Hand-over after the visit to a barn-equipment maker that sells through dairy dealers.

**What they need:** a battery robot that scrapes manure through slatted barn floors and sprays water, working among the cows so that nobody has to scrape by hand. They expect to sell 400 a year at a middle price. Cost matters, but a breakdown in slurry matters more.

**The barn**
- Sweep at least 1.8 m per pass, yet get through 2.0 m passages.
- Clean along 150 mm kerbs whose line wanders by up to 80 mm.
- Pass under gate rails at 720 mm, and turn round in a 4.2 m wide crossing.
- Slats stand up to 10 mm proud. On the way to the station the scraper must clear the floor by 35 mm.
- Dry mass no more than 520 kg, for the slats' sake.
- Slurry, ammonia and pressure washing, all year.

**The work**
- Travel at 4 to 7 m/min, so that cows can step aside.
- Push 1,100 N when a heap builds up. The same force can land on one outer end of the scraper, or on the robot as it meets its station.
- Carry at least 80 litres of water, enough for 20 minutes of spraying in front and behind at 3 bar.
- Run 6 hours between charges on 24 V, drawing 230 W on average. The farmer wants 16 working hours a day.

**What is already there**
- The station supplies 29 V at up to 15 A, and water. How the robot connects to it is ours to design.
- Routes are marked by 134 kHz transponders in the floor.

**People:** anyone must be able to stop it by hand, without relying on software. One person services it in the barn.

The designer's answer:

## What the barn asks of the machine

Three load cases size the structure: 1,100 N on the middle of the scraper, 1,100 N on one outer end, and 1,100 N on the tail at the station. The second is the hardest, because it also tries to turn the robot.

Energy for one run is 230 W × 6 h = 1,380 Wh. Two 12 V, 110 Ah AGM batteries in series hold 2,640 Wh, so a run uses 52%.

## Layout

| Choice | Option | At the brief's limits | Result |
|---|---|---|---|
| Drive | One steered, driven front wheel; two free rear wheels 850 mm behind | An end load 1.01 m off centre gives 1,110 N m, or 1,310 N of side grip at each axle | Chosen |
| | Two driven rear wheels, 550 mm apart between the tanks | 550 + 1,110/0.55 = 2,570 N at one wheel, which carries at most half of the dry 440 kg, 2,160 N | Slips; also leaves no free wheel pair to count distance |
| Scraper | Rigid, 1.8 m | Can't follow a kerb that wanders 80 mm | Leaves a dirty edge |
| | Rigid middle with a sprung wing at each end | Reaches the kerb and folds when pressed from the side | Chosen |
| Water | One tank inside the frame | 80 litres on 656 × 395 mm stands 309 mm high and fills the battery bay | No room |
| | Two tanks that are also the side covers | 50 litres each; 1,014 mm over both, well inside the scraper's width | Chosen |

From front to back the frame holds the steered wheel, the batteries and the electronics. Four 12 mm ballast plates, about 25 kg together, hang behind the drive wheel.

## Grip and drive

The wheel is 300 mm in diameter, so 1,100 N needs 165 N m. A 165 W worm gearmotor (260:1) and a 13:26 chain give 160 N m continuously and 230 N m at peak: 1,070 and 1,530 N. At 35°/s the robot moves at 5.5 m/min. The worm doesn't lock itself, so the motor has a spring brake with a hand release.

At peak the chain pulls 230/0.066 = 3.5 kN, against a breaking load of 22 kN for 10B-1. It runs in an oil bath welded to one fork leg, out of the slurry.

I estimate 60% of the mass on the front wheel, 2.6 kN. The push then needs a friction coefficient of 0.42.

## Steering through a hole in the deck

At 90° of steering the robot pivots about the middle of its rear axle, so the range is ±95°. The furthest wing corner then sweeps a radius of 1.90 m.

Scrubbing the 200 mm tyre on the spot takes about 0.6 × 2,590 × 0.2/4 = 78 N m. A 65 W gearmotor with a 4:1 gear pair gives 100 N m, 180 at peak. The tyre is centred under the axis, so traction has no lever on the steering.

The tyre's corner lies at most √(150² + 100²) = 180 mm from the axis. A deck hole of 186 mm radius lets the whole fork and wheel drop in from above. That sets the slewing ring at 300 × 420 mm.

## A scraper that stays down and lifts clear

Two arms hinge 85 mm above the floor. A heap as high as the 116 mm blade pushes no higher than its half height, 58 mm, so pushing it presses the blade down. At 45 mm it does so with 1,100 × 40/425 = 104 N.

An end load puts 1,100 × (1,011 + 317.5)/635 = 2,300 N on one arm pin. That bends its 16 mm shank to about 60 MPa.

A self-locking 1,500 N actuator pulls on a block in a slot. Its 24 mm of lift becomes 41 mm at the edge. Lifting an estimated 45 kg takes about 45 × 9.81 × 425/250 = 750 N. Lowered, the slot lets the blade float 20 mm up and 10 mm down.

## Wings that feel the kerb

Each wing folds 45° against a spring of 105 to 252 N, on a lever of about 51 mm. First touch at the tip takes 5.3/0.30 = 18 N. The same rod turns an angle sensor, so the robot steers by the kerb.

A head-on load sends 1,100 × 141.3/50.8 = 3,060 N down the rod. A 14 × 2.5 mm sleeve takes it to a welded post at 34 MPa and spares the M8 rod.

## Materials and processes at 400 a year

| Pieces | Material | Process, and what it asks |
|---|---|---|
| Frame, 6 to 20 mm; fork legs, 15 mm | S235 | Laser, fold, weld, galvanise; ring seats and axle bores machined after welding, which pulls them out of line |
| Blade, arms, wings, 4 to 12 mm | 304 | Laser, fold or roll, weld; scraping would wear zinc away |
| Steering gears, module 3 | 42CrMo4 | Hobbed, zinc plated |
| Drive axle, 35 mm | 420 | Turned, keyways milled |
| Scraper strips, 10 mm | Natural rubber | Cut from sheet; slotted for wear |
| Arm and wing bushes | Acetal | Turned; no grease |
| Wing tips, 15 mm | PA6 | Routed |
| Tanks, 5 mm wall | HDPE | Rotational moulding; large radii, blind pockets for the panel's inserts |
| Apron over the blade | HDPE | Vacuum forming |
| Hood, 1.5 mm; control box, 2 mm | 304 | Laser, fold, weld |

Motors, bearings, slewing ring, chain, tyres, batteries, pump, nozzles and sensors are bought.

## Station, power and hoses

One hollow pin at the tail takes current on its cone and water through its bore; a ring around it is the return. A relay keeps the pin dead away from the station. A 4 l/min pump feeds four 0.8 l/min nozzles, 3.2 l/min in all.

A sealed box holds a main board and two motor drivers. The drive's cables bend in one 660 mm loop, from a mast beside the batteries to a post over the steering axis. The suction and spray hoses pass through windows in the side plates; the suction and rear spray hoses are spiral-wrapped against chafing.

## Assembly and service

The welded frame gets its ballast, lift and rear wheels. The fork, wheel and ring go in from above, then the gearmotors. The blade slides in from the front and is pinned. Tail, control box, cables, hoses and batteries follow, then the hood, and last the tanks, which are joined to their hoses and bolted from outside. The hood opens 60° on two gas springs.

## Check against the brief

- **Sweep 1.8 m:** met for deep muck, about 2.0 m at the rubber; missed down to the floor. Some 30 mm along the kerb stays unswept, and the wings run 5 mm high, so they leave a film outside the middle 1.77 m. A soft lip on the wings and their tips must reach the floor and the kerb; its shape is to be worked out.
- **2.0 m passage:** missed at a square entrance. Folded, the robot is 1.81 m wide, but the open wings span 2.06 m and a head-on touch doesn't fold them. A wall that leads into the passage has to press one wing in first. The wings' toes must slope inward in front, above the muck, so that a square corner folds them and the rubber sweeps as wide as before; the slope is to be worked out.
- **Kerb wander 80 mm:** met, about 125 mm a side.
- **Height 720 mm:** met, just under 640 mm.
- **Turn in 4.2 m:** met as drawn, 3.8 m; the front bumper and the sloping toes may add 0.2 m to the radius at most.
- **Mass 520 kg:** met on a design figure of 440 kg; to be weighed.
- **4 to 7 m/min:** met, 5.5.
- **Push 1,100 N:** not shown yet. The motor's peak leaves 1,530 − 1,100 = 430 N for rolling drag and the rubber's rub on the floor, which are to be worked out; the push is 3% over its continuous rating even without them. Grip on slurry is to be tested.
- **1,100 N on one end:** the rear wheels would need a friction coefficient of about 0.76. On slurry the robot will slew: missed. The 80 kg still allowed, all put over the rear axle, would leave 0.52 there, but the front wheel, which also has to push, needs √(1,100² + 1,310²)/2,590 = 1,710/2,590 = 0.66. Shared between the axles at best, the 80 kg would still leave (1,310 + 1,710)/(520 × 9.81) = 0.59 at both. Question for the buyer: may it back off and take such a heap in smaller bites?
- **Station contact, 1,100 N:** the frame backs the rear plate; to be tested.
- **80 litres, 20 minutes:** met, 100 litres. About 3 litres in each tank lie below its outlet, which leaves 94/3.2 = 29 minutes.
- **Spray at 3 bar:** to be tested. Nozzles of 1 l/min would take the pump's whole flow, with nothing spare for losses in the hoses; those of 0.8 l/min leave a fifth of it.
- **10 mm slats:** to be tested. The tag readers hang 28 mm above the floor, the lowest rigid point behind the blade.
- **35 mm lift:** met, 41 mm.
- **6 hours:** met at 230 W.
- **230 W average:** to be tested; drive at rated load plus pump is about 266 W.
- **16 hours a day:** missed at full draw. At 15 A, charging balances 14.6 hours of work, before losses. Question for the buyer: can the station give more than 16 × 230/24/8 = 19 A, or will shorter days do?
- **Station supply; transponders; washing and ammonia:** to be tested.
- **Hand stop:** missed from in front. A latching button opens the motor relay directly, but it sits only at the tail. A second one, in series, must go on the nose. The hood there opens, and the fixed front wall lies 89 mm behind its lip, so the button's place and the way of its cable are to be worked out. Both must be red mushroom buttons on yellow, as ISO 13850 asks; the one drawn is blue, with a 17 mm head.
- **One-person service:** missed for the batteries, which weigh 33 kg each. A hoist arm that plugs into the frame must lift them; its socket, and its reach under the open hood and over a tank, are to be worked out. The arm must also lift the fork with its wheel and ring, which together weigh more than a battery. The rest of the service is to be tested.
- **Price:** not costed; parts and labour are to be priced before release. Question for the buyer: what is a middle price?

There is no bumper. The robot senses an obstacle by motor current and wheel slip, and relies on its low speed. At 1,530 N it can crush someone against a wall. Bumpers at both ends, the front one above the heap and ahead of the wings, the rear one clear of the station when docked, must open the motor relay directly; their width and travel are to be worked out.

## Not yet safe among people and cows

The model that follows has no bumpers, nose button, red tail button, hoist arm, sloping toes or soft lip yet. All six hold up its release.

design.py (build123d, millimetres) builds the pieces and their assembly, and ends with product, the parts list, where each made piece names the folder of its shop programs. Its other words: bodies: what moves as one, the first standing still; joins: how the copies of a body hold; joints: a tree, each at 0 in the pose drawn; stops: copies that meet at the end of a range; loops: pins that close a linkage; couples: gears, screws, belts and cables; rolls: how it runs on the floor; springs: their two ends; order: each copy with the way it comes from, and how far; show: about six seconds of the product at work; along: threaded on before the wire is fixed; yearly: how many are made in a year; spec: the ratings, loads, sizes and flows of such a product; drives: what moves each axis; harnesses: wires and cables with their ends, holds and runs, cut to length; tolerances: datums, sizes and fits that matter, by piece. Part 1 of 5:

FILE: design.py
"""Barn manure scraping robot for slatted floors: three wheels, a lifting blade with sprung wings, water spray.

x runs across the robot (+x is its left), y from the lip of the hood to the tail, z up from the floor. It drives toward -y.
"""
import math
from functools import cache

from build123d import *


# ---- Hood. Outlines are lists of corners, (y, z) or (y, z, radius).
HOOD_W, HOOD_T, HOOD_LIP_W, HOOD_OPEN = 850, 1.5, 726, 60
TAIL_Y, HINGE_Y, HINGE_Z, HINGE_D, HINGE_TUBE_L, LEAF_T, LEAF_W = 1450, 1456, 515, 8, 490, 2, 170
CURL_R = HINGE_D / 2 + 0.1
HOOD_END = HINGE_Y - CURL_R - LEAF_T
HOOD_LINE = [(22, 347), (-1, 347, 3.5), (94, 555, 115), (570, 629, 5800), (1209, 640, 1200), (HOOD_END, 557, 3.5), (HOOD_END, 524)]
LEAF_X = HINGE_TUBE_L / 2 + 0.5 + LEAF_W / 2
LEAF_SCREWS, LEAF_SCREW_Z = (-40, 0, 40), 538
RIB_T, LATCH, LATCH_STROKE, RAMP_L, RAMP_ANGLE = 3, (60, 379), 9, 22, 25
STRUT_FOOT, STRUT_HEAD, STRUT_X, STRUT_TUBE_L = (790, 354), (1165, 600), 356, 380

# ---- Side covers, which are the water tanks
TANK_WALL = 5
TANK_X, RIM_X, STEP_X, SHOULDER_X, FLANK_X, FLARE_X = 378, 428, 446, 458, 495, 507
TANK_CROWN = [(-138, 60), (92, 557, 115), (570, 631, 5800), (1209, 642, 1150), (1458, 556, 40), (1466, 60)]
TANK_BACK = [(130, 85), (130, 536, 60), (570, 604, 4000), (1209, 615, 700), (1372, 559, 30), (1372, 85)]
TANK_CREASE = [(185, 60), (296, 489, 60), (640, 529, 4000), (1090, 555, 700), (1412, 473, 15), (1412, 60)]
TANK_KEEL = [(-200, 700), (1600, 700), (1600, 316), (1245, 316, 200), (978, 118, 20), (257, 118, 12), (250, 157, 15), (-200, 396)]
TANK_STEP, TANK_EDGE, RECESS, RECESS_R = 12, 7.5, 6, 9
FLARE_FOOT = [(915, 100), (1015, 275, 400), (1225, 385, 250), (1408, 380), (1408, 100)]
FLARE_TOP = [(935, 100), (1060, 215, 400), (1240, 340, 220), (1388, 338), (1388, 100)]
PANEL = [(249, 208, 6), (340, 428, 30), (660, 475, 800), (1075, 506, 500), (1212, 466, 20), (1218, 412, 12), (1015, 335, 250), (930, 208, 6)]
PANEL_T = 1.5
PANEL_SCREWS = [(280, 228), (361, 405), (620, 450), (924, 474), (1192, 440), (1070, 374), (915, 228), (611, 228)]
PANEL_INSERT = (10, 10, 3)  # blind pockets, so that the wall stays closed behind the inserts
TANK_PEGS, PEG_SEAT, PEG_TAP = [(y, 350) for y in (390, 680, 970)], (RIM_X + STEP_X) / 2, 16  # moulded tunnels behind the panel
TANK_OUTLET, TANK_INLET, TANK_VENT, TANK_DRAIN = (965, 165), (1335, 470), (1225, 572), (440, 952)
BOSS_FLANGE, BOSS_SPIGOT, TANK_PORT, READER_PORT, FITTING_L, VALVE_L, ELBOW = 5, 7, 22, 26, 20, 40, (17, 25)
PORT_X = TANK_X - BOSS_FLANGE
INSERT_FLANGE, SHELF_T, SHELF_Y = 1.5, 3, (245, 930)
SHELF_BOLTS = [(y, 150) for y in (300, 520, 850)]

# ---- Chassis
BELLY_Z, NOSE_Y, CROSS_PLATE_T, WALL_T, WALL_TOP = 118, 84, 4, 8, 420
WALL_Y = NOSE_Y + CROSS_PLATE_T
FRAME_Y = WALL_Y + WALL_T
PLATE_T, FOLD_T, INNER_X, SILL_Z, DECK_Z = 12, 6, 328, 375, 320
OUTER_X = INNER_X + PLATE_T
WELL_Y, WELL_Z = (700, 1095), 124
FLOOR_Z = WELL_Z + FOLD_T
TAB_W, DECK_TABS = 60, (190, 630)
CROSS_PLATE = [(-INNER_X, BELLY_Z), (-417, BELLY_Z, 2), (-417, 167, 2), (-481, 167, 2), (-481, 235, 2), (-368, 235, 2), (-368, 293, 2)]
NOSE_GATE = [(-125, 215, 15), (-125, 148, 8), (-INNER_X, 148, 4)]  # way for the blade's arms and cables
CROSS_PLATE_SCREWS = [(-298, 279), (298, 279), (-200, 180), (200, 180)]
EYE_X, EYE_T, EYE_Z = 334, 20, (250, 324)
NOZZLE_X, NOZZLE_Y, NOZZLE_Z, NOZZLE_SCREW_X = 394, 20, 310, 354
BALLAST_PLATES, BALLAST_BOLTS = 4, [(-150, 220), (150, 220)]

# ---- Tail
TAIL_T, TAIL_Z = 3, (314, 520)
TAIL_SCREWS = [(x, z) for x in (-406, 406) for z in (362, 490)]
TAIL_STUDS, TAIL_STUD_L = [(x, 482) for x in (-272, 272)], 20  # they lead the gas springs' thrust from the hinge into the rear deck
TAIL_NOZZLE = (403, 1422, 332)
DOCK_Z, DOCK_PCD, DOCK_T, BUTTON_X = 440, 122, 10, 214
DOCK_RING, DOCK_GAP, DOCK_ANGLES, RING_HOLES = (154, 90), 42, (30, 150, 237, 303), [(x, y) for x in (-67, 67) for y in (-8, 8)]
INSULATOR_T, DOCK_NUT_H, DOCK_TAB_T, TAIL_BAR_TOP = 6, 10, 5, 502
TAB_FACE = -TAIL_T - INSULATOR_T - DOCK_NUT_H - DOCK_TAB_T
BLOCK_X, BLOCK_Y, BLOCK_RIBS, BLOCK_WALL, BLOCK_PLUG_Z = 208, (1290, 1392), (-146, -49, 49, 146), 5, 245
BLOCK_Z = (100, DECK_Z - FOLD_T - INSERT_FLANGE)
BLOCK_BOLTS = [(x, y) for x in (-110, 110) for y in (1325, 1365)]
READERS, AERIAL = [(155, 1355), (-155, 1355)], (0, 1366)
BLOCK_DRAIN, BLOCK_DRAIN_D = (0, sum(BLOCK_Y) / 2), 8  # lets out the wash water that gets in under the deck

# ---- Steered drive wheel, about the steering axis
STEER_Y, STEER_RANGE, WHEEL_D, TYRE_W, RIM_D, RIM_WALL, RIM_L = 410, 95, 300, 200, 160, 5, 176
DISC_T, RIM_FLANGE_D, RIM_FLANGE_T, RIM_PCD, BEAD_SQUEEZE = 8, 196, 5, 120, 2
DISC_X = RIM_L / 2 - DISC_T
AXLE_Z = WHEEL_D / 2
AXLE_D, HUB_X, HUB_L, KEY_W, KEY_L, KEY_DEPTH, KEY_XS, AXLE_TAP = 35, 52, 46, 10, 63, 5, (-62, 89), 20
KEYWAY_REACH = AXLE_D / 2 + 3.3  # DIN 6885, 10 x 8
LEG_X, LEG_T, LEG_R, LEG_BORE, LEG_FACED, HOUSING_PCD, BEARING_X = 134, 15, 90, 72, 58, 90, 144
HOUSING_X, HOUSING_SPIGOT, END_FLOAT = LEG_X + PLATE_T, 4, 0.5
LEG_HOLES, CROWN_VENTS = [(-45, 120), (45, 120)], [(0, -90), (0, 90)]  # the fork is screwed down by these for milling, and they vent it in the zinc bath
CROWN_D, DECK_HOLE, SEAT_DEPTH, SEAT_D, PILOT_D, PILOT_X = 352, 372, 2, 424, 299.9, 100  # the ring's seats are milled after welding
RING_Z = DECK_Z - SEAT_DEPTH
RING_BORE, RING_D, RING_H, INNER_PCD, OUTER_PCD = 300, 420, 38, 325, 395
MODULE, GEAR_TEETH, PINION_TEETH, GEAR_T, BACKLASH = 3, 120, 30, 20, 0.2
GEAR_Z = RING_Z + RING_H
TABLE_Z = GEAR_Z + GEAR_T
DOWEL_ANGLE, DOWEL_DEPTH, DOWEL_L = 157.5, 10, 24
CHAIN_X, CHAIN_PITCH, SMALL_TEETH, LARGE_TEETH, TOOTH_W = 119, 15.875, 13, 26, 9  # ISO 606 10B-1
CHAIN_SLOT, GUARD_W, GUARD_ARCH, GUARD_SCREWS = (107, LEG_X), 28, [(64, 0), (64, 114, 40)], [(CHAIN_X, -82), (CHAIN_X, 82)]
CASE_R, CASE_T, SHIELD_T, SEAL_RING, OIL_PLUGS = 81, 3, 4, (88, 8), [(0, -72), (-52, -48)]  # drain and level; the chain dips in the oil
SHIM_T, OUTPUT_H, GEARBOX_H, GEARBOX_X, GEARBOX_FOOT = 1.5, 60, 144, (16, 86), (102, 120)  # the shim leaves the 56 links 0.7 of slack
OUTPUT_Z, TAKE_UP = TABLE_Z + SHIM_T + OUTPUT_H, 9  # more shims raise the gearbox by so much as the chain wears
GEARBOX_FEET = [(x, y) for x in (8, 94) for y in (-48, 48)]
MOTOR_SOCKETS, MOTOR_SOCKET_Y = {"M23": (-12, 158), "M12": (-12, 120)}, -190
POST_Z, POST_H, POST_SCREWS = TABLE_Z + SHIM_T + GEARBOX_H, 30, [(44, 0), (68, 0)]
STOP_R, STOP_ANGLE, STOP_H, STOP_SCREWS = 232, 107, 68, [(-24, -125), (24, -125)]
PINION_Y = STEER_Y + MODULE * (GEAR_TEETH + PINION_TEETH) / 2
PINION_Z, PINION_W, PINION_L, BRIDGE_Z = GEAR_Z - 2, 24, 34, 398
ENCODER_Z = BRIDGE_Z + 76
PINION_KEYWAY = (6, 12.8)  # DIN 6885, 6 x 6
BRIDGE_X, MESH_GUARD_Y, MESH_GUARD_Z, MESH_SCREWS = 175, (-115, 58), (35, 63), [(-25, 46), (25, 46)]
BRIDGE_FEET = [(x, y) for x in (-212, 212) for y in (-28, 28)]
STEER_FLANGE = [(x, y) for x in (-32, 32) for y in (-32, 32)]

# ---- Rear wheels
REAR_Y, TRACK, REAR_TYRE_W = 1260, 550, 82
REAR_HUB_X, BEARING_SPAN, REAR_PCD, COUNT_R, COUNT_WINDOWS = 221, 45, 86, 64, 12
HUB_FLANGE, HUB_BEARINGS = TRACK / 2 + 3 - REAR_HUB_X, [(TRACK - 15 + way * BEARING_SPAN) / 2 for way in (1, -1)]

# ---- Blade, wings and apron
BLADE_TOP, FLANGE_T, BEAM_T, BEAM_X, BEAM_Y, BEAM_Z = 116, 8, 4, 832, -45, 30
FLANGE_Z = BLADE_TOP - FLANGE_T
FLANGE_PLAN = [(893, -78, 20), (893, 104, 10), (770, 104, 60), (680, 60, 60)]
STRIP_T, STRIP_Z, BAR_T, STRIP_BOLT_Z = 10, (0.5, 88), 4, 64  # the blade hangs just clear of the floor; the lift's overrun sets it down
STRIP_BOLTS = [(140 * (k + 0.5), STRIP_BOLT_Z) for k in range(-6, 6)]
ARM_X, PIVOT, LIFT_Y, LIFT_Z, LIFT_STROKE = 317.5, (380, 85), 130, (100, 402), 30
FLOAT, OVERRUN, FLOAT_BLOCK = 18, 6, (20, 24)  # the lift pin runs on in its slot: the strip rides 20 up and 10 down with the floor, and lifts 41
LIFTED = LIFT_STROKE - OVERRUN
WING_X, WING_Y, WING_Z, WING_H, WING_T, WING_RANGE = 870, -38, 55, 72, 5, 45
WING_STRIP_Z, TOE_RISE, TOE_ANGLE = (STRIP_Z[0] + 5, STRIP_Z[1]), 15, 20  # the wings run clear of the floor, and their toes climb a raised slat
WING_ROOT, WING_TOE, WING_BEND_R = (163, -49), (180, -79), 200  # length and heading of its two straights
KNUCKLE_D, KNUCKLE_L, BUSH_FLANGE, WING_LUG_Z, WING_LUG_R, STRIP_LAP = 44, 57, 2, BEAM_Z + BEAM_T, 20, 13
KNUCKLE_Z = WING_LUG_Z + PLATE_T + BUSH_FLANGE
TIP_L, TIP_H, TIP_T, TIP_R, TIP_EDGE, TIP_BOLTS, TIP_SINK, TIP_FROM_END = 130, 84, 15, 10, 6, (-30, 30), 9, 58
LEVER_T, WING_LEVER, SENSOR_LEVER, SENSOR_X, SENSOR_EARS = 6, 55, 33, 200, 27
ROD_Z = WING_Z + WING_H / 2 + LEVER_T / 2
ROD_Y = WING_Y + WING_LEVER * math.cos(math.radians(WING_RANGE / 2))
ROD_TRAVEL = 2 * WING_LEVER * math.sin(math.radians(WING_RANGE / 2))
ROD_ENDS = (SENSOR_X - ROD_TRAVEL / 2, WING_X - ROD_TRAVEL / 2)
SENSOR_SWING = math.degrees(math.asin(ROD_TRAVEL / 2 / SENSOR_LEVER))
SENSOR_Y = ROD_Y + SENSOR_LEVER * math.cos(math.radians(SENSOR_SWING))
ROD_L, ABUTMENT_X = 600, 642
SPRING_WIRE, SPRING_D, SPRING_COILS, SPRING_FREE, SPRING_FITTED = 3, 25, 19, 160, 130
APRON_T, APRON_FRONT, APRON_BACK, APRON_LEAN, APRON_FOOT = 4.3, -38, 58, 10, 80
APRON_FOOT_T = 4.45  # the formed wall under the screw heads
APRON_PLAN = [(440, 104), (272, APRON_FRONT, 40)]
APRON_ARCH = [(416, APRON_FOOT), (292, 262, 130)]
APRON_SCREWS, APRON_SCREW_Z = (-213, 0, 213), 130

# ---- Supply, control and water
BATTERY, BATTERY_Y, POSTS, CLAMP_X = (330, 173, 220), 907, [(-135, -45), (135, -45)], 170
ISOLATOR, ISOLATOR_SCREWS, ISOLATOR_STUDS = (990, 240), [(0, -32), (0, 32)], [(-37, 0), (37, 0)]
PUMP, PUMP_OUTLET, PUMP_FEET = (255, 830), (60, 82), [(x, y) for x in (-42, 42) for y in (100, 170)]
STRAINER_L, LEVEL_PORT, HOSE_WINDOW_Y = 80, (24, 57), 734
TEE_Y = PUMP[1] - STRAINER_L - 30
MANIFOLD_Z, MANIFOLD_T, MANIFOLD_SCREWS, HOSE_Z = 290, 25, (-24, 24), (302, 278)
BOX_W, BOX_D, BOX_H, BOX_T, BOX_LIP, BOX_Y = 600, 186, 130, 2, 18, 1218
BOX_RIM_T, LID_T, GASKET_T, LID_GAP, SEAL_WASHER_T = 5, 3, 6, 4, 1.5  # spacers stop the lid with the foam squeezed by a third
BOX_FEET = [(x, y) for x in (-170, 170) for y in (-68, 68)]
LID_SCREWS = [(x, y) for x in (-270, -90, 90, 270) for y in (-BOX_D / 2 - 11, BOX_D / 2 + 11)]
SOCKET_SIZES = {"M23": (25, 23, 20), "M12 power": (16, 12, 14), "M12": (16, 12, 14), "SMA": (6.35, 6.35, 11)}  # panel thread, barrel, height
FRONT_SOCKETS = {"drive": (200, 420, "M23"), "drive encoder": (240, 420, "M12"), "left wing": (275, 420, "M12"),
                 "level": (200, 380, "M12"), "pump": (238, 380, "M12 power"), "lift": (275, 380, "M12 power"),
                 "battery": (-200, 420, "M23"), "steering encoder": (-240, 420, "M12"), "right wing": (-275, 420, "M12"), "steering": (-275, 380, "M12 power")}
REAR_SOCKETS = {"right reader": (-255, 370, "M12"), "dock": (-100, 370, "M23"), "aerial": (45, 370, "SMA"), "stop": (100, 370, "M12"), "left reader": (255, 370, "M12")}
END_SOCKET, BOX_VENT, DECK_GLAND_X = (1257, 420), (200, 410), 170
BOARD_T, STANDOFF_L, MAIN_BOARD, DRIVER_BOARD, DRIVER_X = 1.6, 12, (280, 140), (80, 140), 240
MAIN_HOLES = [(x, y) for x in (-134, 0, 134) for y in (-64, 64)] + [(-100, 8), (0, 8), (100, 8)]
DRIVER_HOLES = [(x, y) for x in (-33, 33) for y in (-60, 0, 60)]
DRIVER_SOCKETS = {"supply": (0, 56), "motor": (0, -22), "control": (0, 24), "encoder": (-5, -44), "brake": (-5, -58)}
MAIN_SOCKETS = {"battery": ("J1", -118, -40), "drive supply": ("J2", 116, 56), "steer supply": ("J3", -116, 56), "drive control": ("J4", 120, 24), "steer control": ("J5", -120, 24),
                "pump": ("J6", 126, -48), "lift": ("J7", 126, -28), "left wing": ("J8", 125, -6), "right wing": ("J9", -125, -6), "left wheel": ("J10", 94, 39), "right wheel": ("J11", -94, 39),
                "left reader": ("J12", 35, 44), "right reader": ("J13", -75, 44), "dock": ("J14", -30, 40), "stop": ("J15", 70, 44),
                "steering encoder": ("J17", -125, 9), "level": ("J18", 60, -56)}
CONTROL_LINES = {"drive": ("PWM_A", "PWM_B", "ENABLE", "CURRENT", "ENC_A", "ENC_B"), "steer": ("PWM_A", "PWM_B", "ENABLE", "CURRENT")}
WING_TIES, LIFT_TIES, STEER_TIES = [(905, 316), (WELL_Y[0], 328), (300, 328)], [(905, 328), (WELL_Y[0], 340), (300, 340)], [(905, 328), (WELL_Y[0], 340), (905, 340)]  # the middle ones hold the looms off the well's edge
LOOM_TIES = {1: WING_TIES + LIFT_TIES, -1: WING_TIES + STEER_TIES}
OUTER_TIES = [(520, HOSE_Z[0]), (280, HOSE_Z[0]), (900, HOSE_Z[1]), (1220, HOSE_Z[1])]
WELL_TIES, OVERFLOW_TIE, BLADE_TIE_X, PEG_D = [(-40, HOSE_Z[0]), (-40, HOSE_Z[1]), (-40, TANK_OUTLET[1])], (TANK_VENT[0], 350), 125, 4.8
MAST_X, MAST_TOP, MAST_TIE, MAST_SCREWS = 205, 595, 60, [(-53, 340), (-17, 340)]


# ================================================================ sketch helpers
def shifted(corners, by, closed=True):
    """The corners with every side moved to its right by so much; the arcs keep their centres."""
    spots, out = [Vector(*c[:2]) for c in corners], []
    for k, (here, corner) in enumerate(zip(spots, corners)):
        come = (here - spots[k - 1]) if closed or k else (spots[1] - here)
        go = (spots[(k + 1) % len(spots)] - here) if closed or k < len(spots) - 1 else come
        come, go = come.normalized(), go.normalized()
        spot = here + Vector(come.Y + go.Y, -come.X - go.X) * (by / (1 + come.dot(go)))
        radius = corner[2] + math.copysign(1, come.cross(go).Z) * by if len(corner) > 2 else 0
        out.append((spot.X, spot.Y, radius) if radius > 0.01 else (spot.X, spot.Y))
    return out


def outline(corners):
    """A face through the corners; a corner with a third number is rounded to that radius."""
    spots, ends, edges = [Vector(*c[:2]) for c in corners], [], []
    for k, (here, corner) in enumerate(zip(spots, corners)):
        if len(corner) == 2:
            ends.append((here,))
            continue
        back, on = (spots[k - 1] - here).normalized(), (spots[(k + 1) % len(spots)] - here).normalized()
        half = math.acos(back.dot(on)) / 2
        reach, rise = corner[2] / math.tan(half), corner[2] / math.sin(half) - corner[2]
        ends.append((here + back * reach, here + (back + on).normalized() * rise, here + on * reach))
    for this, following in zip(ends, ends[1:] + ends[:1]):
        if len(this) == 3:
            edges.append(Edge.make_three_point_arc(*this))
        if (following[0] - this[-1]).length > 1e-6:
            edges.append(Edge.make_line(this[-1], following[0]))
    face = Face(Wire(edges))
    return face if face.normal_at().Z > 0 else -face


def band(corners, thickness, radius=0):
    """The section of a bent sheet: one face runs through the corners, the metal lies to its right. Plain corners get the inside radius."""
    path = list(corners)
    for k in range(1, len(path) - 1):
        if len(path[k]) == 2:
            before, here, after = (Vector(*c[:2]) for c in path[k - 1:k + 2])
            path[k] = (*path[k], radius + thickness * ((here - before).cross(after - here).Z < 0))
    return outline(path + shifted(path, thickness, closed=False)[::-1])


def toward(start, end, distance):
    """The point so far from start on the way to end."""
    share = distance / math.dist(start[:2], end[:2])
    return start[0] + share * (end[0] - start[0]), start[1] + share * (end[1] - start[1])


def both_sides(half):
    """The corners of one half, followed by their mirror images across the second axis."""
    return list(half) + [(-c[0], *c[1:]) for c in reversed(half)]


def ring_of(diameter, count, start=0):
    """Points evenly spaced on a circle."""
    return [polar(diameter / 2, start + 360 * k / count) for k in range(count)]


def polar(radius, degrees, about=(0, 0)):
    return about[0] + radius * math.cos(math.radians(degrees)), about[1] + radius * math.sin(math.radians(degrees))


def grid(us, vs):
    return [(u, v) for u in us for v in vs]


def holes(spots, diameter):
    """Round holes in the open sketch."""
    with Locations(*spots):
        Circle(diameter / 2, mode=Mode.SUBTRACT)


def slots(spots, length, width, angle=0):
    """Slots in the open sketch."""
    with Locations(*spots):
        SlotOverall(length, width, rotation=angle, mode=Mode.SUBTRACT)


def rounds(plane, spots, diameter, start, end, mode=Mode.ADD):
    """Cylinders on the open part, square to the plane, from start to end along its normal."""
    with Locations(*[plane.location * Pos(u, v, (start + end) / 2) for u, v in spots]):
        Cylinder(diameter / 2, abs(end - start), mode=mode)


def bores(plane, spots, diameter, start, end):
    rounds(plane, spots, diameter, start, end, Mode.SUBTRACT)


def block(xs, ys, zs, mode=Mode.ADD):
    """A box on the open part, between the given limits."""
    with Locations((sum(xs) / 2, sum(ys) / 2, sum(zs) / 2)):
        Box(abs(xs[1] - xs[0]), abs(ys[1] - ys[0]), abs(zs[1] - zs[0]), mode=mode)


def windows(spots, width, height, radius=0):
    """Rectangular openings in the open sketch."""
    with Locations(*spots):
        if radius:
            RectangleRounded(width, height, radius, mode=Mode.SUBTRACT)
        else:
            Rectangle(width, height, mode=Mode.SUBTRACT)


def stepped(*steps, edge=0.5, bore=False, start=0):
    """Corners (diameter, z) of a shaft or bore from its (diameter, length) steps, with a lead-in on every exposed edge."""
    corners, z, way = [], start, 1 if bore else -1
    for k, (d, length) in enumerate(steps):
        first, last = (d > 0 and (not 0 <= j < len(steps) or way * (steps[j][0] - d) > 2 * edge) for j in (k - 1, k + 1))
        corners += [(d + 2 * way * edge, z), (d, z + edge)] if first else [(d, z)]
        z += length
        corners += [(d, z - edge), (d + 2 * way * edge, z)] if last else [(d, z)]
    return corners


def half_section(outer, inner=None):
    """The face that is revolved about z for a turned piece."""
    inner = inner or [(0, outer[0][1]), (0, outer[-1][1])]
    corners = [c for k, c in enumerate(outer + inner[::-1]) if c != (outer + inner[::-1])[k - 1]]
    return Plane.XZ * outline([(c[0] / 2, *c[1:]) for c in corners])


def groove(d, z, width, other):
    """A groove in the open part, from diameter d to the other one."""
    revolve(Plane.XZ * outline([(d / 2, z), (other / 2, z), (other / 2, z + width), (d / 2, z + width)]), Axis.Z, mode=Mode.SUBTRACT)


def spanner_flats(across, start, end):
    """Two opposite flats on the open part, from start to end along z."""
    for side in SIDES:
        block((-across, across), (side * across / 2, side * across), (start, end), Mode.SUBTRACT)


def creases(part):
    """The edges at which two faces meet at an angle."""
    normals = {}
    for face in part.faces():
        for edge in face.edges():
            normals.setdefault(edge, []).append(face.normal_at(edge @ 0.5))
    return [edge for edge, pair in normals.items() if pair[0].get_angle(pair[-1]) > 8]


def gear_face(teeth):
    """Involute spur teeth, 20 degrees, with one tooth on +x."""
    pitch = MODULE * teeth / 2
    base, root, tip = pitch * math.cos(math.radians(20)), pitch - 1.25 * MODULE, pitch + MODULE

    def half_angle(r):
        unroll = [math.tan(a) - a for a in (math.radians(20), math.acos(min(base / r, 1)))]
        return math.degrees((math.pi * MODULE / 2 - BACKLASH) / (2 * pitch) + unroll[0] - unroll[1])

    low, edges = max(base, root), []
    for k in range(teeth):
        mid, step = 360 * k / teeth, 360 / teeth
        for side in (-1, 1):
            radii = [low + (tip - low) * share for share in (0, 0.1, 0.3, 0.6, 1)]
            edges.append(Edge.make_spline([Vector(polar(r, mid + side * half_angle(r))) for r in radii]))
            if root < low:
                edges.append(Edge.make_line(*(polar(r, mid + side * half_angle(low)) for r in (root, low))))
        edges.append(Edge.make_three_point_arc(*(polar(tip, mid + side * half_angle(tip)) for side in (-1, 0, 1))))
        edges.append(Edge.make_three_point_arc(*(polar(root, mid + a) for a in (half_angle(low), step / 2, step - half_angle(low)))))
    face = Face(Wire(edges))
    return face if face.normal_at().Z > 0 else -face


def at(x, y, z, along=(0, 0, 1), across=None):
    """The place of a copy whose z points along and whose x points across."""
    return Plane((x, y, z), x_dir=across or ((0, 1, 0) if abs(along[0]) == 1 else (1, 0, 0) if not along[0] else (0, 0, 1)), z_dir=along).location


CENTRE, SIDES = [(0, 0)], (1, -1)  # left, right
PLAN, SIDE, FRONT = Plane.XY, Plane.YZ, Plane.XZ  # sketch axes (x, y), (y, z) and (x, z); FRONT faces -y
UP, DOWN, AHEAD, ASTERN, LEFT, RIGHT = (0, 0, 1), (0, 0, -1), (0, -1, 0), (0, 1, 0), (1, 0, 0), (-1, 0, 0)
CUT = Mode.SUBTRACT

# ---- Turned pieces: (diameter, length) steps along their own z
# Seats for 6206; the left one ends short, so that its screw clamps bearing, sleeve, sprocket and wheel against the collar
DRIVE_AXLE = stepped((30.01, 16), (40, BEARING_X - HUB_X - HUB_L), (AXLE_D - 0.04, BEARING_X + HUB_X + HUB_L - 1), (30.01, 16), edge=1, start=-BEARING_X - 16)
WHEEL_HUB = stepped((62, DISC_X - HUB_X), (56, HUB_X + HUB_L - DISC_X)), stepped((AXLE_D, HUB_L), bore=True)
SLEEVE_L = BEARING_X - CHAIN_X - TOOTH_W / 2
AXLE_SLEEVE = stepped((40, SLEEVE_L)), stepped((AXLE_D, SLEEVE_L), bore=True)
BEARING_HOUSING = (stepped((LEG_BORE - 0.06, HOUSING_SPIGOT), (108, 8), (72, 19 + END_FLOAT), edge=1, start=-HOUSING_SPIGOT),
                   stepped((62.02, 18 + END_FLOAT), (54, 9), (0, 4), edge=1, bore=True, start=-HOUSING_SPIGOT))  # sliding seat for 6206, H7
PINION = stepped((MODULE * (PINION_TEETH + 2), PINION_W), (36, PINION_L - PINION_W)), stepped((20, PINION_L), bore=True)
STOP_POST = stepped((24.8, STOP_H)), stepped((13, STOP_H), bore=True)
REAR_HUB = stepped((63.9, HUB_FLANGE), (104, 10), (63.9, 30)), stepped((51.98, BEARING_SPAN + 39), (47, 9), (37, 4), bore=True)  # seat for two 6205, N7
HUB_SPACER = stepped((32, BEARING_SPAN - 15)), stepped((25.2, BEARING_SPAN - 15), bore=True)
REAR_HUB_GROOVE = (55, 21.85, 2.15)  # DIN 472, 52
REAR_AXLE = stepped((16, 26), (24.99, BEARING_SPAN + 14.5), (35, INNER_X - HUB_BEARINGS[0] - 15), (20, 10), (16, 27), edge=1, start=HUB_BEARINGS[1] - INNER_X - 25.5)
ARM_PIN = [(28, -25), (30, -24), (30, -18), (28, -17), (19.7, -17), (19.7, -0.2), (19.3, 0), (16, 0), (16, 36), (14, 37)]  # a square shoulder bears the nut's pull
ARM_PIN_FLATS = (24, ARM_PIN[0][1], ARM_PIN[0][1] + 6)  # a 24 mm spanner holds the pin against its lock nut
ARM_BUSH = stepped((25.09, PLATE_T), (36, 4)), stepped((20, PLATE_T + 4), bore=True)
WING_PIN = stepped((15.94, PLATE_T), (19.75, FLANGE_Z - WING_LUG_Z - PLATE_T), (21.94, FLANGE_T))
TANK_PEG = stepped((12, 10), (35, TANK_X - OUTER_X), (16, PEG_SEAT - TANK_X), edge=1, start=-10)
WING_BUSH = stepped((25.09, 16), (34, BUSH_FLANGE), edge=0.3, start=-16), stepped((20, 16 + BUSH_FLANGE), edge=0.3, bore=True, start=-16)
WING_KNUCKLE = stepped((KNUCKLE_D, KNUCKLE_L)), stepped((25, KNUCKLE_L), bore=True)
SEAT_L = round(SPRING_FITTED - ROD_TRAVEL, 1)
SPRING_SEAT = stepped((24, 8), (17, SEAT_L), start=-8), [(8, -8), (8, 8), (10, 8.4), (10, SEAT_L)]
LIFT_PIN, LIFT_PIN_GROOVE = stepped((16, 3), (9.85, 35), start=-3), (8, 30.4, 1.05)  # DIN 6799, 8
STRUT_COLLAR_L = STRUT_X - OUTER_X - 5.2
STRUT_STUD, STRUT_STUD_GROOVE = stepped((8, 23), (16, STRUT_COLLAR_L), (7.95, 14), start=-23), (6, STRUT_X - OUTER_X + 5.2, 0.75)  # DIN 6799, 6
STRUT_STUD_FLATS = (13, STRUT_COLLAR_L, STRUT_COLLAR_L - 8)  # a 13 mm spanner holds the stud against its lock nut
DOCK_PIN = ([(18, -46), (20, -45), (20, 0), (71, 0), (72, 0.5), (72, 3.5), (71, 4), (58, 4), (58, 28), (26, 62), (22, 62)],
            [(12, -46), (12, -34), (10.5, -34), (10.5, 20), (16, 21), (16, 62)])

# ---- Places that follow from the sizes
WING_KNEE = polar(*WING_ROOT)
WING_LINE = [polar(KNUCKLE_D / 2, WING_ROOT[1]), (*WING_KNEE, WING_BEND_R), polar(*WING_TOE, WING_KNEE)]  # middle of the left wing's plate
WING_BOLTS = [(polar(72, WING_ROOT[1]), WING_ROOT[1] + 90)] + [(polar(WING_TOE[0] - TIP_FROM_END + u, WING_TOE[1], WING_KNEE), WING_TOE[1] + 90) for u in TIP_BOLTS]
INNER_BOLTS, OUTER_BOLTS, GEAR_DOWELS = ring_of(INNER_PCD, 8), ring_of(OUTER_PCD, 8, 22.5), ring_of(INNER_PCD, 2, DOWEL_ANGLE)
STOP_POSTS = [polar(STOP_R, -90 + side * STOP_ANGLE) for side in SIDES]
HOUSING_SCREWS, WHEEL_BOLTS, RIM_SCREWS = ring_of(HOUSING_PCD, 4, 45), ring_of(REAR_PCD, 4, 45), ring_of(RIM_PCD, 6)
DOCK_SCREWS, RETURN_STUD = [polar(DOCK_PCD / 2, angle) for angle in DOCK_ANGLES], polar(DOCK_PCD / 2, 205)
BOARD_POSTS = MAIN_HOLES + [(side * DRIVER_X + x, y) for side in SIDES for x, y in DRIVER_HOLES]
APRON_NORMAL = (0, *polar(1, 180 - APRON_LEAN))
APRON_SEAT = Plane((0, APRON_FRONT + (APRON_SCREW_Z - APRON_FOOT) * math.tan(math.radians(APRON_LEAN)), APRON_SCREW_Z), x_dir=LEFT, z_dir=APRON_NORMAL)
STRUT_SHUT = math.dist(STRUT_FOOT, STRUT_HEAD)
STRUT_WAY = (0, (STRUT_HEAD[0] - STRUT_FOOT[0]) / STRUT_SHUT, (STRUT_HEAD[1] - STRUT_FOOT[1]) / STRUT_SHUT)
STRUT_STROKE = (Vector(STRUT_HEAD[0] - HINGE_Y, STRUT_HEAD[1] - HINGE_Z).rotate(Axis.Z, -HOOD_OPEN) + Vector(HINGE_Y, HINGE_Z) - Vector(STRUT_FOOT)).length - STRUT_SHUT
DOCK_TEE_Y = TAIL_Y + DOCK_T + DOCK_PIN[0][0][1] - 30


# ================================================================ skin
@cache
def tank_body(wall=0):
    """The left tank as a solid; with a wall, the room inside it, 50 litres up to the overflow."""
    def level(x, corners, inset):
        return SIDE.offset(x) * outline(shifted(corners, inset))

    def rim_at(part, x, inner=False):
        face = part.faces().filter_by(Axis.X).filter_by_position(Axis.X, x - 0.01, x + 0.01)[0]
        return (face.inner_wires()[0] if inner else face.outer_wire()).edges()

    with BuildPart() as bevel:
        loft([level(SHOULDER_X - wall, TANK_CROWN, TANK_STEP - 2 + wall / 3), level(FLANK_X - wall, TANK_CREASE, 0.44 * wall)], ruled=True)
        block((TANK_X - 10, SHOULDER_X - wall), (-300, 1600), (0, 700))
    with BuildPart() as recess:
        extrude(level(FLANK_X - RECESS - wall, PANEL, -1 - RECESS_R - wall), 40, dir=LEFT)
        fillet(recess.edges().group_by(Axis.X)[0], RECESS_R + 0.9 * wall)
    with BuildPart() as tunnel:  # 2 mm round the peg, for the plastic to grow and shrink
        side = shifted([(12, TANK_X - 5), (10, PEG_SEAT), (25, PEG_SEAT, 3), (27, FLARE_X)], wall, closed=False)
        revolve(Plane.XZ * outline([(0, side[0][1]), *side, (0, side[-1][1])]), Axis.Z)
    with BuildPart() as insert:
        cover = 1.05 * wall
        rounds(PLAN, CENTRE, PANEL_INSERT[0] + 2 * cover, FLANK_X - RECESS - PANEL_INSERT[1] - cover, FLARE_X)
        fillet(insert.edges().group_by(Axis.Z)[0], PANEL_INSERT[2] + wall)
    with BuildPart() as tank:
        extrude(level(TANK_X + wall, TANK_BACK, wall), RIM_X - TANK_X, dir=LEFT)
        extrude(level(RIM_X + wall, TANK_CROWN, wall), STEP_X - RIM_X - 2 * wall, dir=LEFT)
        extrude(level(STEP_X - wall, TANK_CROWN, TANK_STEP + wall), FLARE_X - STEP_X, dir=LEFT)
        fillet(rim_at(tank, RIM_X + wall, True) + rim_at(tank, STEP_X - wall, True), 4.4 + 0.8 * wall)
        fillet(rim_at(tank, TANK_X + wall) + rim_at(tank, RIM_X + wall) + rim_at(tank, STEP_X - wall), TANK_EDGE - 0.95 * wall)
        add(bevel.part, mode=Mode.INTERSECT)
        loft([level(FLANK_X - wall, FLARE_FOOT, wall / 5), level(FLARE_X - wall, FLARE_TOP, wall / 5)], ruled=True)
        extrude(level(TANK_X - 10, TANK_KEEL, wall), 200, dir=LEFT, mode=Mode.INTERSECT)
        keel = level(0, TANK_KEEL, wall).outer_wire()
        fillet([e for e in creases(tank.part) if all(keel.distance_to((0, (e @ t).Y, (e @ t).Z)) < 0.01 for t in (0.2, 0.5))], 2.2 if wall else 4)
        add(recess.part, mode=CUT)
        if not wall:
            fillet([e for e in creases(tank.part) if abs((e @ 0.5).X - SHOULDER_X) < 3], 3)
        add([at(0, *spot, LEFT) * core.part for core, spots in ((tunnel, TANK_PEGS), (insert, PANEL_SCREWS)) for spot in spots], mode=CUT)
        if wall:
            fillet([e for e in creases(tank.part) if e.is_closed], 1.8)
    return tank.part


@cache
def make_left_tank():
    with BuildPart() as tank:
        add(tank_body())
        add(tank_body(TANK_WALL), mode=CUT)
        bores(PLAN, [TANK_DRAIN], TANK_PORT, BELLY_Z, BELLY_Z + 10)
        bores(SIDE, [TANK_OUTLET, TANK_INLET, TANK_VENT], TANK_PORT, TANK_X, TANK_X + 10)
    return tank.part


def make_right_tank():
    return mirror(make_left_tank(), SIDE)


@cache
def make_side_panel():
    with BuildPart() as panel:
        with BuildSketch(SIDE):
            add(outline(PANEL))
            slots(PANEL_SCREWS, 9.5, 6)
        extrude(amount=PANEL_T / 2, both=True)
    return panel.part


def make_hood():
    edge = toward(HOOD_LINE[1], HOOD_LINE[2], 8)
    with BuildPart() as hood:
        extrude(SIDE * band([edge, *HOOD_LINE[2:]], HOOD_T), HOOD_W / 2, both=True)
        extrude(SIDE * band([*HOOD_LINE[:2], edge], HOOD_T), HOOD_LIP_W / 2, both=True)
        bores(FRONT, [(side * LEAF_X + x, LEAF_SCREW_Z) for side in SIDES for x in LEAF_SCREWS], 6.4, -TAIL_Y, -TAIL_Y + 3)
    return hood.part


@cache
def make_hood_rib():
    """Stiffens the hood, rests on the front wall and carries a gas spring's thrust to the hinge leaf"""
    under = shifted(HOOD_LINE, HOOD_T, closed=False)
    toe, fold = toward(under[1], under[2], 14), [toward(under[5], under[k], 5) for k in (4, 6)]
    with BuildPart() as rib:
        with BuildSketch(SIDE):
            add(outline([toe, *under[2:5], *fold, under[6], (1400, 515, 60), (1190, 565, 300), (600, 565, 1000), (190, 510, 80), (110, WALL_TOP, 5), (80, WALL_TOP, 3), (80, toe[1])]))
            slots([LATCH], 13, 7.5)
            holes([STRUT_HEAD], 8.2)
        extrude(amount=RIB_T / 2, both=True)
    return rib.part


def make_latch_rib():
    """The left rib; its ramp presses the latch's plunger in as the hood shuts"""
    foot = make_hood_rib().vertices().sort_by(Axis.Z)[0].Z
    knee = (RIB_T / 2, foot - 5)
    with BuildPart() as rib:
        add(make_hood_rib())
        extrude(FRONT.offset(-LATCH[0] - 3) * band([(RIB_T / 2, foot), knee, polar(RAMP_L, RAMP_ANGLE - 90, knee)], RIB_T, 4), 13, both=True)
    return rib.part


@cache
def make_hinge_leaf():
    with BuildPart() as leaf:
        with BuildSketch(SIDE):
            Circle(CURL_R + LEAF_T)
            Circle(CURL_R, mode=CUT)
            Rectangle(10, 10, align=(Align.MAX, Align.MIN), mode=CUT)
            with Locations((-CURL_R, 0)):
                Rectangle(LEAF_T, 34, align=(Align.MAX, Align.MIN))
        extrude(amount=LEAF_W / 2, both=True)
        bores(FRONT, [(x, LEAF_SCREW_Z - HINGE_Z) for x in LEAF_SCREWS], 5.5, 0, 10)
    return leaf.part


@cache
def tube(outer, inner, length):
    with BuildPart() as piece:
        rounds(PLAN, CENTRE, outer, 0, length)
        if inner:
            bores(PLAN, CENTRE, inner, 0, length)
    return piece.part


def make_hinge_tube():
    """Tube 12 x 1.8, so that the rod passes its raw bore."""
    return tube(2 * (HINGE_Y - TAIL_Y), HINGE_D + 0.4, HINGE_TUBE_L)


def make_hinge_rod():
    return tube(HINGE_D, 0, 2 * LEAF_X + LEAF_W)


@cache
def apron_form(wall=0):
    """The apron as a solid that runs on past its trimmed edges; with a wall, the tool that it is drawn over."""
    arch = FRONT * outline(shifted(both_sides(APRON_ARCH), -wall))
    plan = PLAN.offset(APRON_FOOT) * outline(shifted(both_sides(APRON_PLAN), wall / math.cos(math.radians(APRON_LEAN))))
    with BuildPart() as form:
        extrude(plan, 220, dir=(0, *polar(1, 90 - APRON_LEAN)))
        extrude(arch, 200, both=True, mode=Mode.INTERSECT)
        nose = [edge for face in form.faces() if face.normal_at().Y < -0.3 for edge in face.edges()]
        fillet([e for e in nose if (e @ 0.5).Z > BLADE_TOP and arch.outer_wire().distance_to(((e @ 0.5).X, 0, (e @ 0.5).Z)) < 0.01], 18 - wall)
    return form.part


def make_apron():
    with BuildPart() as apron:
        add(apron_form())
        add(apron_form(APRON_T), mode=CUT)
        block((-500, 500), (APRON_FRONT, APRON_BACK), (BLADE_TOP + 0.5, 300), Mode.INTERSECT)
        bores(APRON_SEAT, [(x, 0) for x in APRON_SCREWS], 6.5, -10, 1)
    return apron.part


def make_front_cross_plate():
    with BuildPart() as plate:
        with BuildSketch(FRONT):
            add(outline(both_sides(NOSE_GATE + CROSS_PLATE)))
            windows([(side * EYE_X, sum(EYE_Z) / 2) for side in SIDES], EYE_T + 10, EYE_Z[1] - EYE_Z[0] + 10, 3)
            holes(CROSS_PLATE_SCREWS, 6.6)
        extrude(amount=CROSS_PLATE_T)
    return plate.part


@cache
def make_nozzle_bracket():
    web, depth = NOZZLE_SCREW_X + 18 - NOZZLE_X, WALL_Y - NOZZLE_Y
    with BuildPart() as bracket:
        extrude(band([(15, 0), (web, 0), (web, depth - 2), (web - 25, depth - 2)], 2, 2), 15, both=True)
        bores(FRONT, CENTRE, 12.5, -3, 1)
        bores(FRONT, [(NOZZLE_SCREW_X - NOZZLE_X, z) for z in (-7, 7)], 5.5, -depth, -depth + 3)
    return bracket.part


def make_rear_plate():
    x, y, z = TAIL_NOZZLE
    ear, neck = HOOD_W / 2, HINGE_TUBE_L / 2 - 2
    with BuildPart() as plate:
        with BuildSketch(FRONT):
            add(outline(both_sides([(ear - 50, TAIL_Z[0], 3), (ear - 50, z + 12), (ear - 44, z + 12), (ear, z + 12), (ear, HINGE_Z - 8, 2), (neck, HINGE_Z - 8), (neck, TAIL_Z[1])])))
            holes([(0, DOCK_Z)], 36)
            holes([(u, DOCK_Z + v) for u, v in DOCK_SCREWS + [RETURN_STUD]], 8.3)
            holes([(BUTTON_X, DOCK_Z)], 22.3)
            holes(TAIL_SCREWS, 7.5)
        extrude(amount=TAIL_T)
        for side in SIDES:
            extrude(SIDE.offset(side * x) * band([(0, z + 12), (0, z), (y - TAIL_Y - 16, z)], TAIL_T, 4), ear - x, both=True)
        bores(PLAN, [(side * x, y - TAIL_Y) for side in SIDES], 12.5, z, z + TAIL_T)
    return plate.part


def make_dock_flange():
    with BuildPart() as flange:
        with BuildSketch():
            Circle(80)
            windows([(0, 86)], 160, 40)
            holes(CENTRE, 20.3)
            holes(DOCK_SCREWS + [RETURN_STUD], 5.5)
        extrude(amount=DOCK_T)
    return flange.part


def make_dock_ring():
    """The charger's return contact; the current leaves by a stud that is welded to its back."""
    with BuildPart() as ring:
        with BuildSketch() as face:
            Circle(DOCK_RING[0] / 2)
            holes(CENTRE, DOCK_RING[1])
            windows([(0, 83)], 160, 40)
            windows([(0, -62)], DOCK_GAP, 50)
            fillet(face.vertices().filter_by(lambda v: v.Y < -30), 13)
            holes(DOCK_SCREWS, 5.5)
            holes(RING_HOLES, 4)
        extrude(amount=3)
    return ring.part


def make_dock_pin():
    """Takes the charging current on its cone and the water through its bore."""
    with BuildPart() as pin:
        revolve(half_section(*DOCK_PIN), Axis.Z)
    return pin.part


def make_dock_insulator():
    return tube(60, 20.3, INSULATOR_T)


def make_dock_tab():
    """Clamped between two nuts, so that no plastic lies in the charging current's joint"""
    with BuildPart() as tab:
        with BuildSketch():
            add(outline([(-18, 18, 8), (18, 18, 8), (18, -20, 8), (9, -50, 6), (-9, -50, 6), (-18, -20, 8)]))
            holes(CENTRE, 20.3)
            holes([(0, -40)], 5)
        extrude(amount=DOCK_TAB_T)
    return tab.part


@cache
def rear_block_body(wall=0):
    with BuildPart() as body:
        block((wall - BLOCK_X, BLOCK_X - wall), (BLOCK_Y[0] + wall, BLOCK_Y[1] - wall), (BLOCK_Z[0] + wall, BLOCK_Z[1] - wall))
        fillet(body.edges(), 12 - wall)
        for x in BLOCK_RIBS:
            foot = shifted([(x - 31, BLOCK_Z[0] + 14, 20), (x - 31, 285, 20), (x + 31, 285, 20), (x + 31, BLOCK_Z[0] + 14, 20)], wall / 2)
            loft([FRONT.offset(wall - BLOCK_Y[1]) * outline(foot), FRONT.offset(wall - BLOCK_Y[1] - 16) * outline(shifted(foot, 12))], ruled=True)
    return body.part


def make_rear_block():
    """Carries the tag readers low down and clear of steel, and is the aerial's dry window."""
    with BuildPart() as body:
        add(rear_block_body())
        add(rear_block_body(BLOCK_WALL), mode=CUT)
        bores(PLAN, BLOCK_BOLTS, 12, BLOCK_Z[1] - 8, BLOCK_Z[1])
        bores(PLAN, READERS + [AERIAL], 20, BLOCK_Z[1] - 8, BLOCK_Z[1])
        bores(PLAN, READERS, READER_PORT, BLOCK_Z[0], BLOCK_Z[0] + 8)
        bores(PLAN, [BLOCK_DRAIN], BLOCK_DRAIN_D, BLOCK_Z[0], BLOCK_Z[0] + 8)
        bores(FRONT, [(0, BLOCK_PLUG_Z)], 16, -BLOCK_Y[1], 8 - BLOCK_Y[1])
    return body.part


# ================================================================ chassis
@cache
def make_side_plate():
    y, z = PIVOT
    end = TAIL_Y - TAIL_T - FOLD_T
    with BuildPart() as plate:
        with BuildSketch(SIDE):
            add(outline([(FRAME_Y, BELLY_Z), (FRAME_Y, SILL_Z), (1350, SILL_Z, 30), (1405, 480, 10), (end, 480), (end, 306, 10), (1365, 290, 40), (REAR_Y + 45, 105, 30), (REAR_Y - 45, 105, 30),
                         (1170, 230, 20), (1125, 230, 20), (1105, BELLY_Z, 5), (y + 70, BELLY_Z, 20), (y + 22, z - 25, 20), (y - 22, z - 25, 20), (y - 70, BELLY_Z, 20)]))
            windows([(v, DECK_Z - PLATE_T / 2) for v in DECK_TABS], TAB_W + 0.3, PLATE_T + 0.3)
            windows([(HOSE_WINDOW_Y, z) for z in (MANIFOLD_Z, TANK_OUTLET[1] + 8)], 52, 50, 10)
            holes([PIVOT], 16.2)
            holes([(REAR_Y, AXLE_Z)], 20.2)
            holes([(REAR_Y, AXLE_Z + COUNT_R)], 12)
            holes(TANK_PEGS, 12.3)
            holes([STRUT_FOOT], 8.2)
            holes(SHELF_BOLTS, 8)
            holes([(ISOLATOR[0] + u, ISOLATOR[1] + v) for u, v in ISOLATOR_SCREWS], 5)
            holes(sorted({*WING_TIES, *LIFT_TIES, *STEER_TIES, *OUTER_TIES, OVERFLOW_TIE}), PEG_D)
        extrude(amount=PLATE_T / 2, both=True)
    return plate.part


def make_front_wall():
    with BuildPart() as wall:
        with BuildSketch(FRONT):
            add(outline(both_sides(NOSE_GATE + [(-INNER_X, BELLY_Z), (-368, BELLY_Z, 4), (-368, WALL_TOP, 10)])))
            holes(CROSS_PLATE_SCREWS, 6)
            holes(grid((-NOZZLE_SCREW_X, NOZZLE_SCREW_X), (NOZZLE_Z - 7, NOZZLE_Z + 7)), 5)
        extrude(amount=WALL_T)
    return wall.part


@cache
def make_towing_eye():
    with BuildPart() as eye:
        with BuildSketch(SIDE):
            add(outline([(0, EYE_Z[0]), (-43, EYE_Z[0] + 22, 8), (-43, EYE_Z[1], 8), (0, EYE_Z[1])]))
            holes([(-21, 298)], 20)
        extrude(amount=EYE_T / 2, both=True)
    return eye.part


def make_latch_lug():
    reach = WALL_Y - LATCH[0]
    with BuildPart() as lug:
        with BuildSketch(SIDE):
            add(outline([(reach, -18), (-18, -18, 12), (-18, 18, 12), (reach, 18)]))
            holes(CENTRE, 12)
        extrude(amount=PLATE_T)
    return lug.part


@cache
def make_lift_lug():
    reach = FRAME_Y - LIFT_Y
    with BuildPart() as lug:
        with BuildSketch(SIDE):
            add(outline([(reach, -14), (reach, 14), (15, 14, 12), (15, -14, 12)]))
            holes(CENTRE, 10)
        extrude(amount=WALL_T / 2, both=True)
    return lug.part


def deck_plate(bore):
    with BuildPart() as deck:
        with BuildSketch():
            add(outline(both_sides([(INNER_X, FRAME_Y - STEER_Y), (INNER_X, WELL_Y[0] - STEER_Y)])))
            with Locations(*[(0, y - STEER_Y) for y in DECK_TABS]):
                Rectangle(2 * OUTER_X - 6, TAB_W)
            holes(CENTRE, bore)
            holes(OUTER_BOLTS, 10)
            holes(STOP_POSTS, 12)
            holes([(side * DECK_GLAND_X, LIFT_Y - STEER_Y) for side in SIDES], 20)
            holes([(x, PINION_Y - STEER_Y + y) for x, y in BRIDGE_FEET], 8)
            slots([(0, LIFT_Y - STEER_Y + 20)], 82, 42, 90)
        extrude(amount=PLATE_T)
    return deck.part


def make_steering_deck():
    with BuildPart() as deck:
        add(deck_plate(DECK_HOLE))
        bores(PLAN, CENTRE, SEAT_D, PLATE_T - SEAT_DEPTH, PLATE_T)
    return deck.part

def make_battery_well():
    front, rear = WELL_Y
    with BuildPart() as well:
        extrude(SIDE * band([(rear, DECK_Z + 10), (rear, WELL_Z), (front, WELL_Z), (front, SILL_Z)], FOLD_T, 8), INNER_X, both=True)
        with BuildSketch(FRONT.offset(-front)):
            with Locations(*[(side * INNER_X, SILL_Z) for side in SIDES]):
                RectangleRounded(240, 2 * (SILL_Z - DECK_Z), 20)  # way for the looms
        extrude(amount=-FOLD_T, mode=CUT)
        for spots, d in ((BALLAST_BOLTS, 13.5), ([(MAST_X + x, z) for x, z in MAST_SCREWS], 6), ([(PUMP[0], MANIFOLD_Z + z) for z in MANIFOLD_SCREWS], 5), (WELL_TIES, PEG_D)):
            bores(FRONT, spots, d, -front, -front - FOLD_T)
        for spots, d in (([(side * CLAMP_X, BATTERY_Y) for side in SIDES], 9), ([(PUMP[0] + x, PUMP[1] + y) for x, y in PUMP_FEET], 5), (grid((-290, 290), (1030,)), 14)):
            bores(PLAN, spots, d, WELL_Z, FLOOR_Z)
    return well.part


def make_rear_deck():
    end = TAIL_Y - TAIL_T - FOLD_T
    with BuildPart() as deck:
        with BuildSketch(PLAN.offset(DECK_Z - FOLD_T)):
            add(outline(both_sides([(INNER_X, WELL_Y[1]), (INNER_X, end - 14), (INNER_X - 82, end - 14), (INNER_X - 82, end + FOLD_T)])))
            holes(BLOCK_BOLTS, 10.5)
            holes(READERS, 20)
            holes([AERIAL], 16)
            holes([(x, BOX_Y + y) for x, y in BOX_FEET], 6)
            windows([(0, BOX_Y - 10)], 290, 130, 20)
        extrude(amount=FOLD_T)
        for side in SIDES:
            extrude(SIDE.offset(side * (INNER_X - 35)) * band([(end - 14, DECK_Z), (end, DECK_Z), (end, TAIL_BAR_TOP)], FOLD_T, 8), 35, both=True)
            ear = [(INNER_X, TAIL_BAR_TOP), (HOOD_W / 2 - 5, TAIL_BAR_TOP, 6), (HOOD_W / 2 - 5, 348, 6), (INNER_X, 348)]
            extrude(FRONT.offset(-end) * outline([(side * x, *rest) for x, *rest in ear]), FOLD_T, dir=ASTERN)
        bores(FRONT, TAIL_SCREWS, 6, -end, -end - FOLD_T)
        bores(FRONT, TAIL_STUDS, 10, -end, -end - FOLD_T)
    return deck.part


def make_tail_bar():
    """With the edge of the rear deck, it backs the rear plate when the robot reverses into its dock."""
    with BuildPart() as bar:
        with BuildSketch():
            add(outline(both_sides([(INNER_X - 8, -46, 10), (INNER_X - 8, -FOLD_T), (INNER_X - 72, -FOLD_T), (INNER_X - 72, 0)])))
        extrude(amount=FOLD_T)
    return bar.part


@cache
def make_ballast_plate():
    with BuildPart() as plate:
        with BuildSketch(FRONT):
            RectangleRounded(440, 150, 10)
            holes([(x, 0) for x, _ in BALLAST_BOLTS], 13.5)
        extrude(amount=PLATE_T)
    return plate.part


@cache
def make_left_shelf():
    front, rear = SHELF_Y
    low, edge = BELLY_Z - SHELF_T, FLANK_X - 3
    with BuildPart() as shelf:
        extrude(FRONT.offset(-front - 12) * band([(edge, low), (OUTER_X, low), (OUTER_X, 168)], SHELF_T, 4), rear - front - 12, dir=ASTERN)
        extrude(SIDE.offset(TANK_X) * band([(front + 12, low), (front, low), (front, 152)], SHELF_T, 4), edge - TANK_X, dir=LEFT)
        bores(SIDE, SHELF_BOLTS, 9, OUTER_X, OUTER_X + SHELF_T)
        bores(SIDE, [(HOSE_WINDOW_Y + 6, TANK_OUTLET[1])], 46, OUTER_X, OUTER_X + SHELF_T)
    return shelf.part


def make_right_shelf():
    return mirror(make_left_shelf(), SIDE)


@cache
def make_tank_peg():
    """Leads the tank onto its shelf; a washer on its end holds the tank against the collar."""
    end = TANK_PEG[-1][1]
    with BuildPart() as peg:
        revolve(half_section(TANK_PEG), Axis.Z)
        bores(PLAN, CENTRE, 8, end - PEG_TAP, end)
        bores(PLAN, CENTRE, 6.8, end - PEG_TAP - 5, end)
    return peg.part


def make_tank_washer():
    return tube(40, 8.5, 4)


# ================================================================ steered drive
def crown_plate():
    with BuildPart() as crown:
        with BuildSketch():
            Circle(CROWN_D / 2)
            windows([(sum(CHAIN_SLOT) / 2, 0)], CHAIN_SLOT[1] - CHAIN_SLOT[0], 150, 4)  # the wheel's sprocket goes in here
            windows([(side * (LEG_X + LEG_T / 2), 0) for side in SIDES], LEG_T + 0.3, TAB_W + 0.3)
            holes(INNER_BOLTS, 10)
            holes(CROWN_VENTS, 8)
        extrude(amount=PLATE_T)
    return crown.part
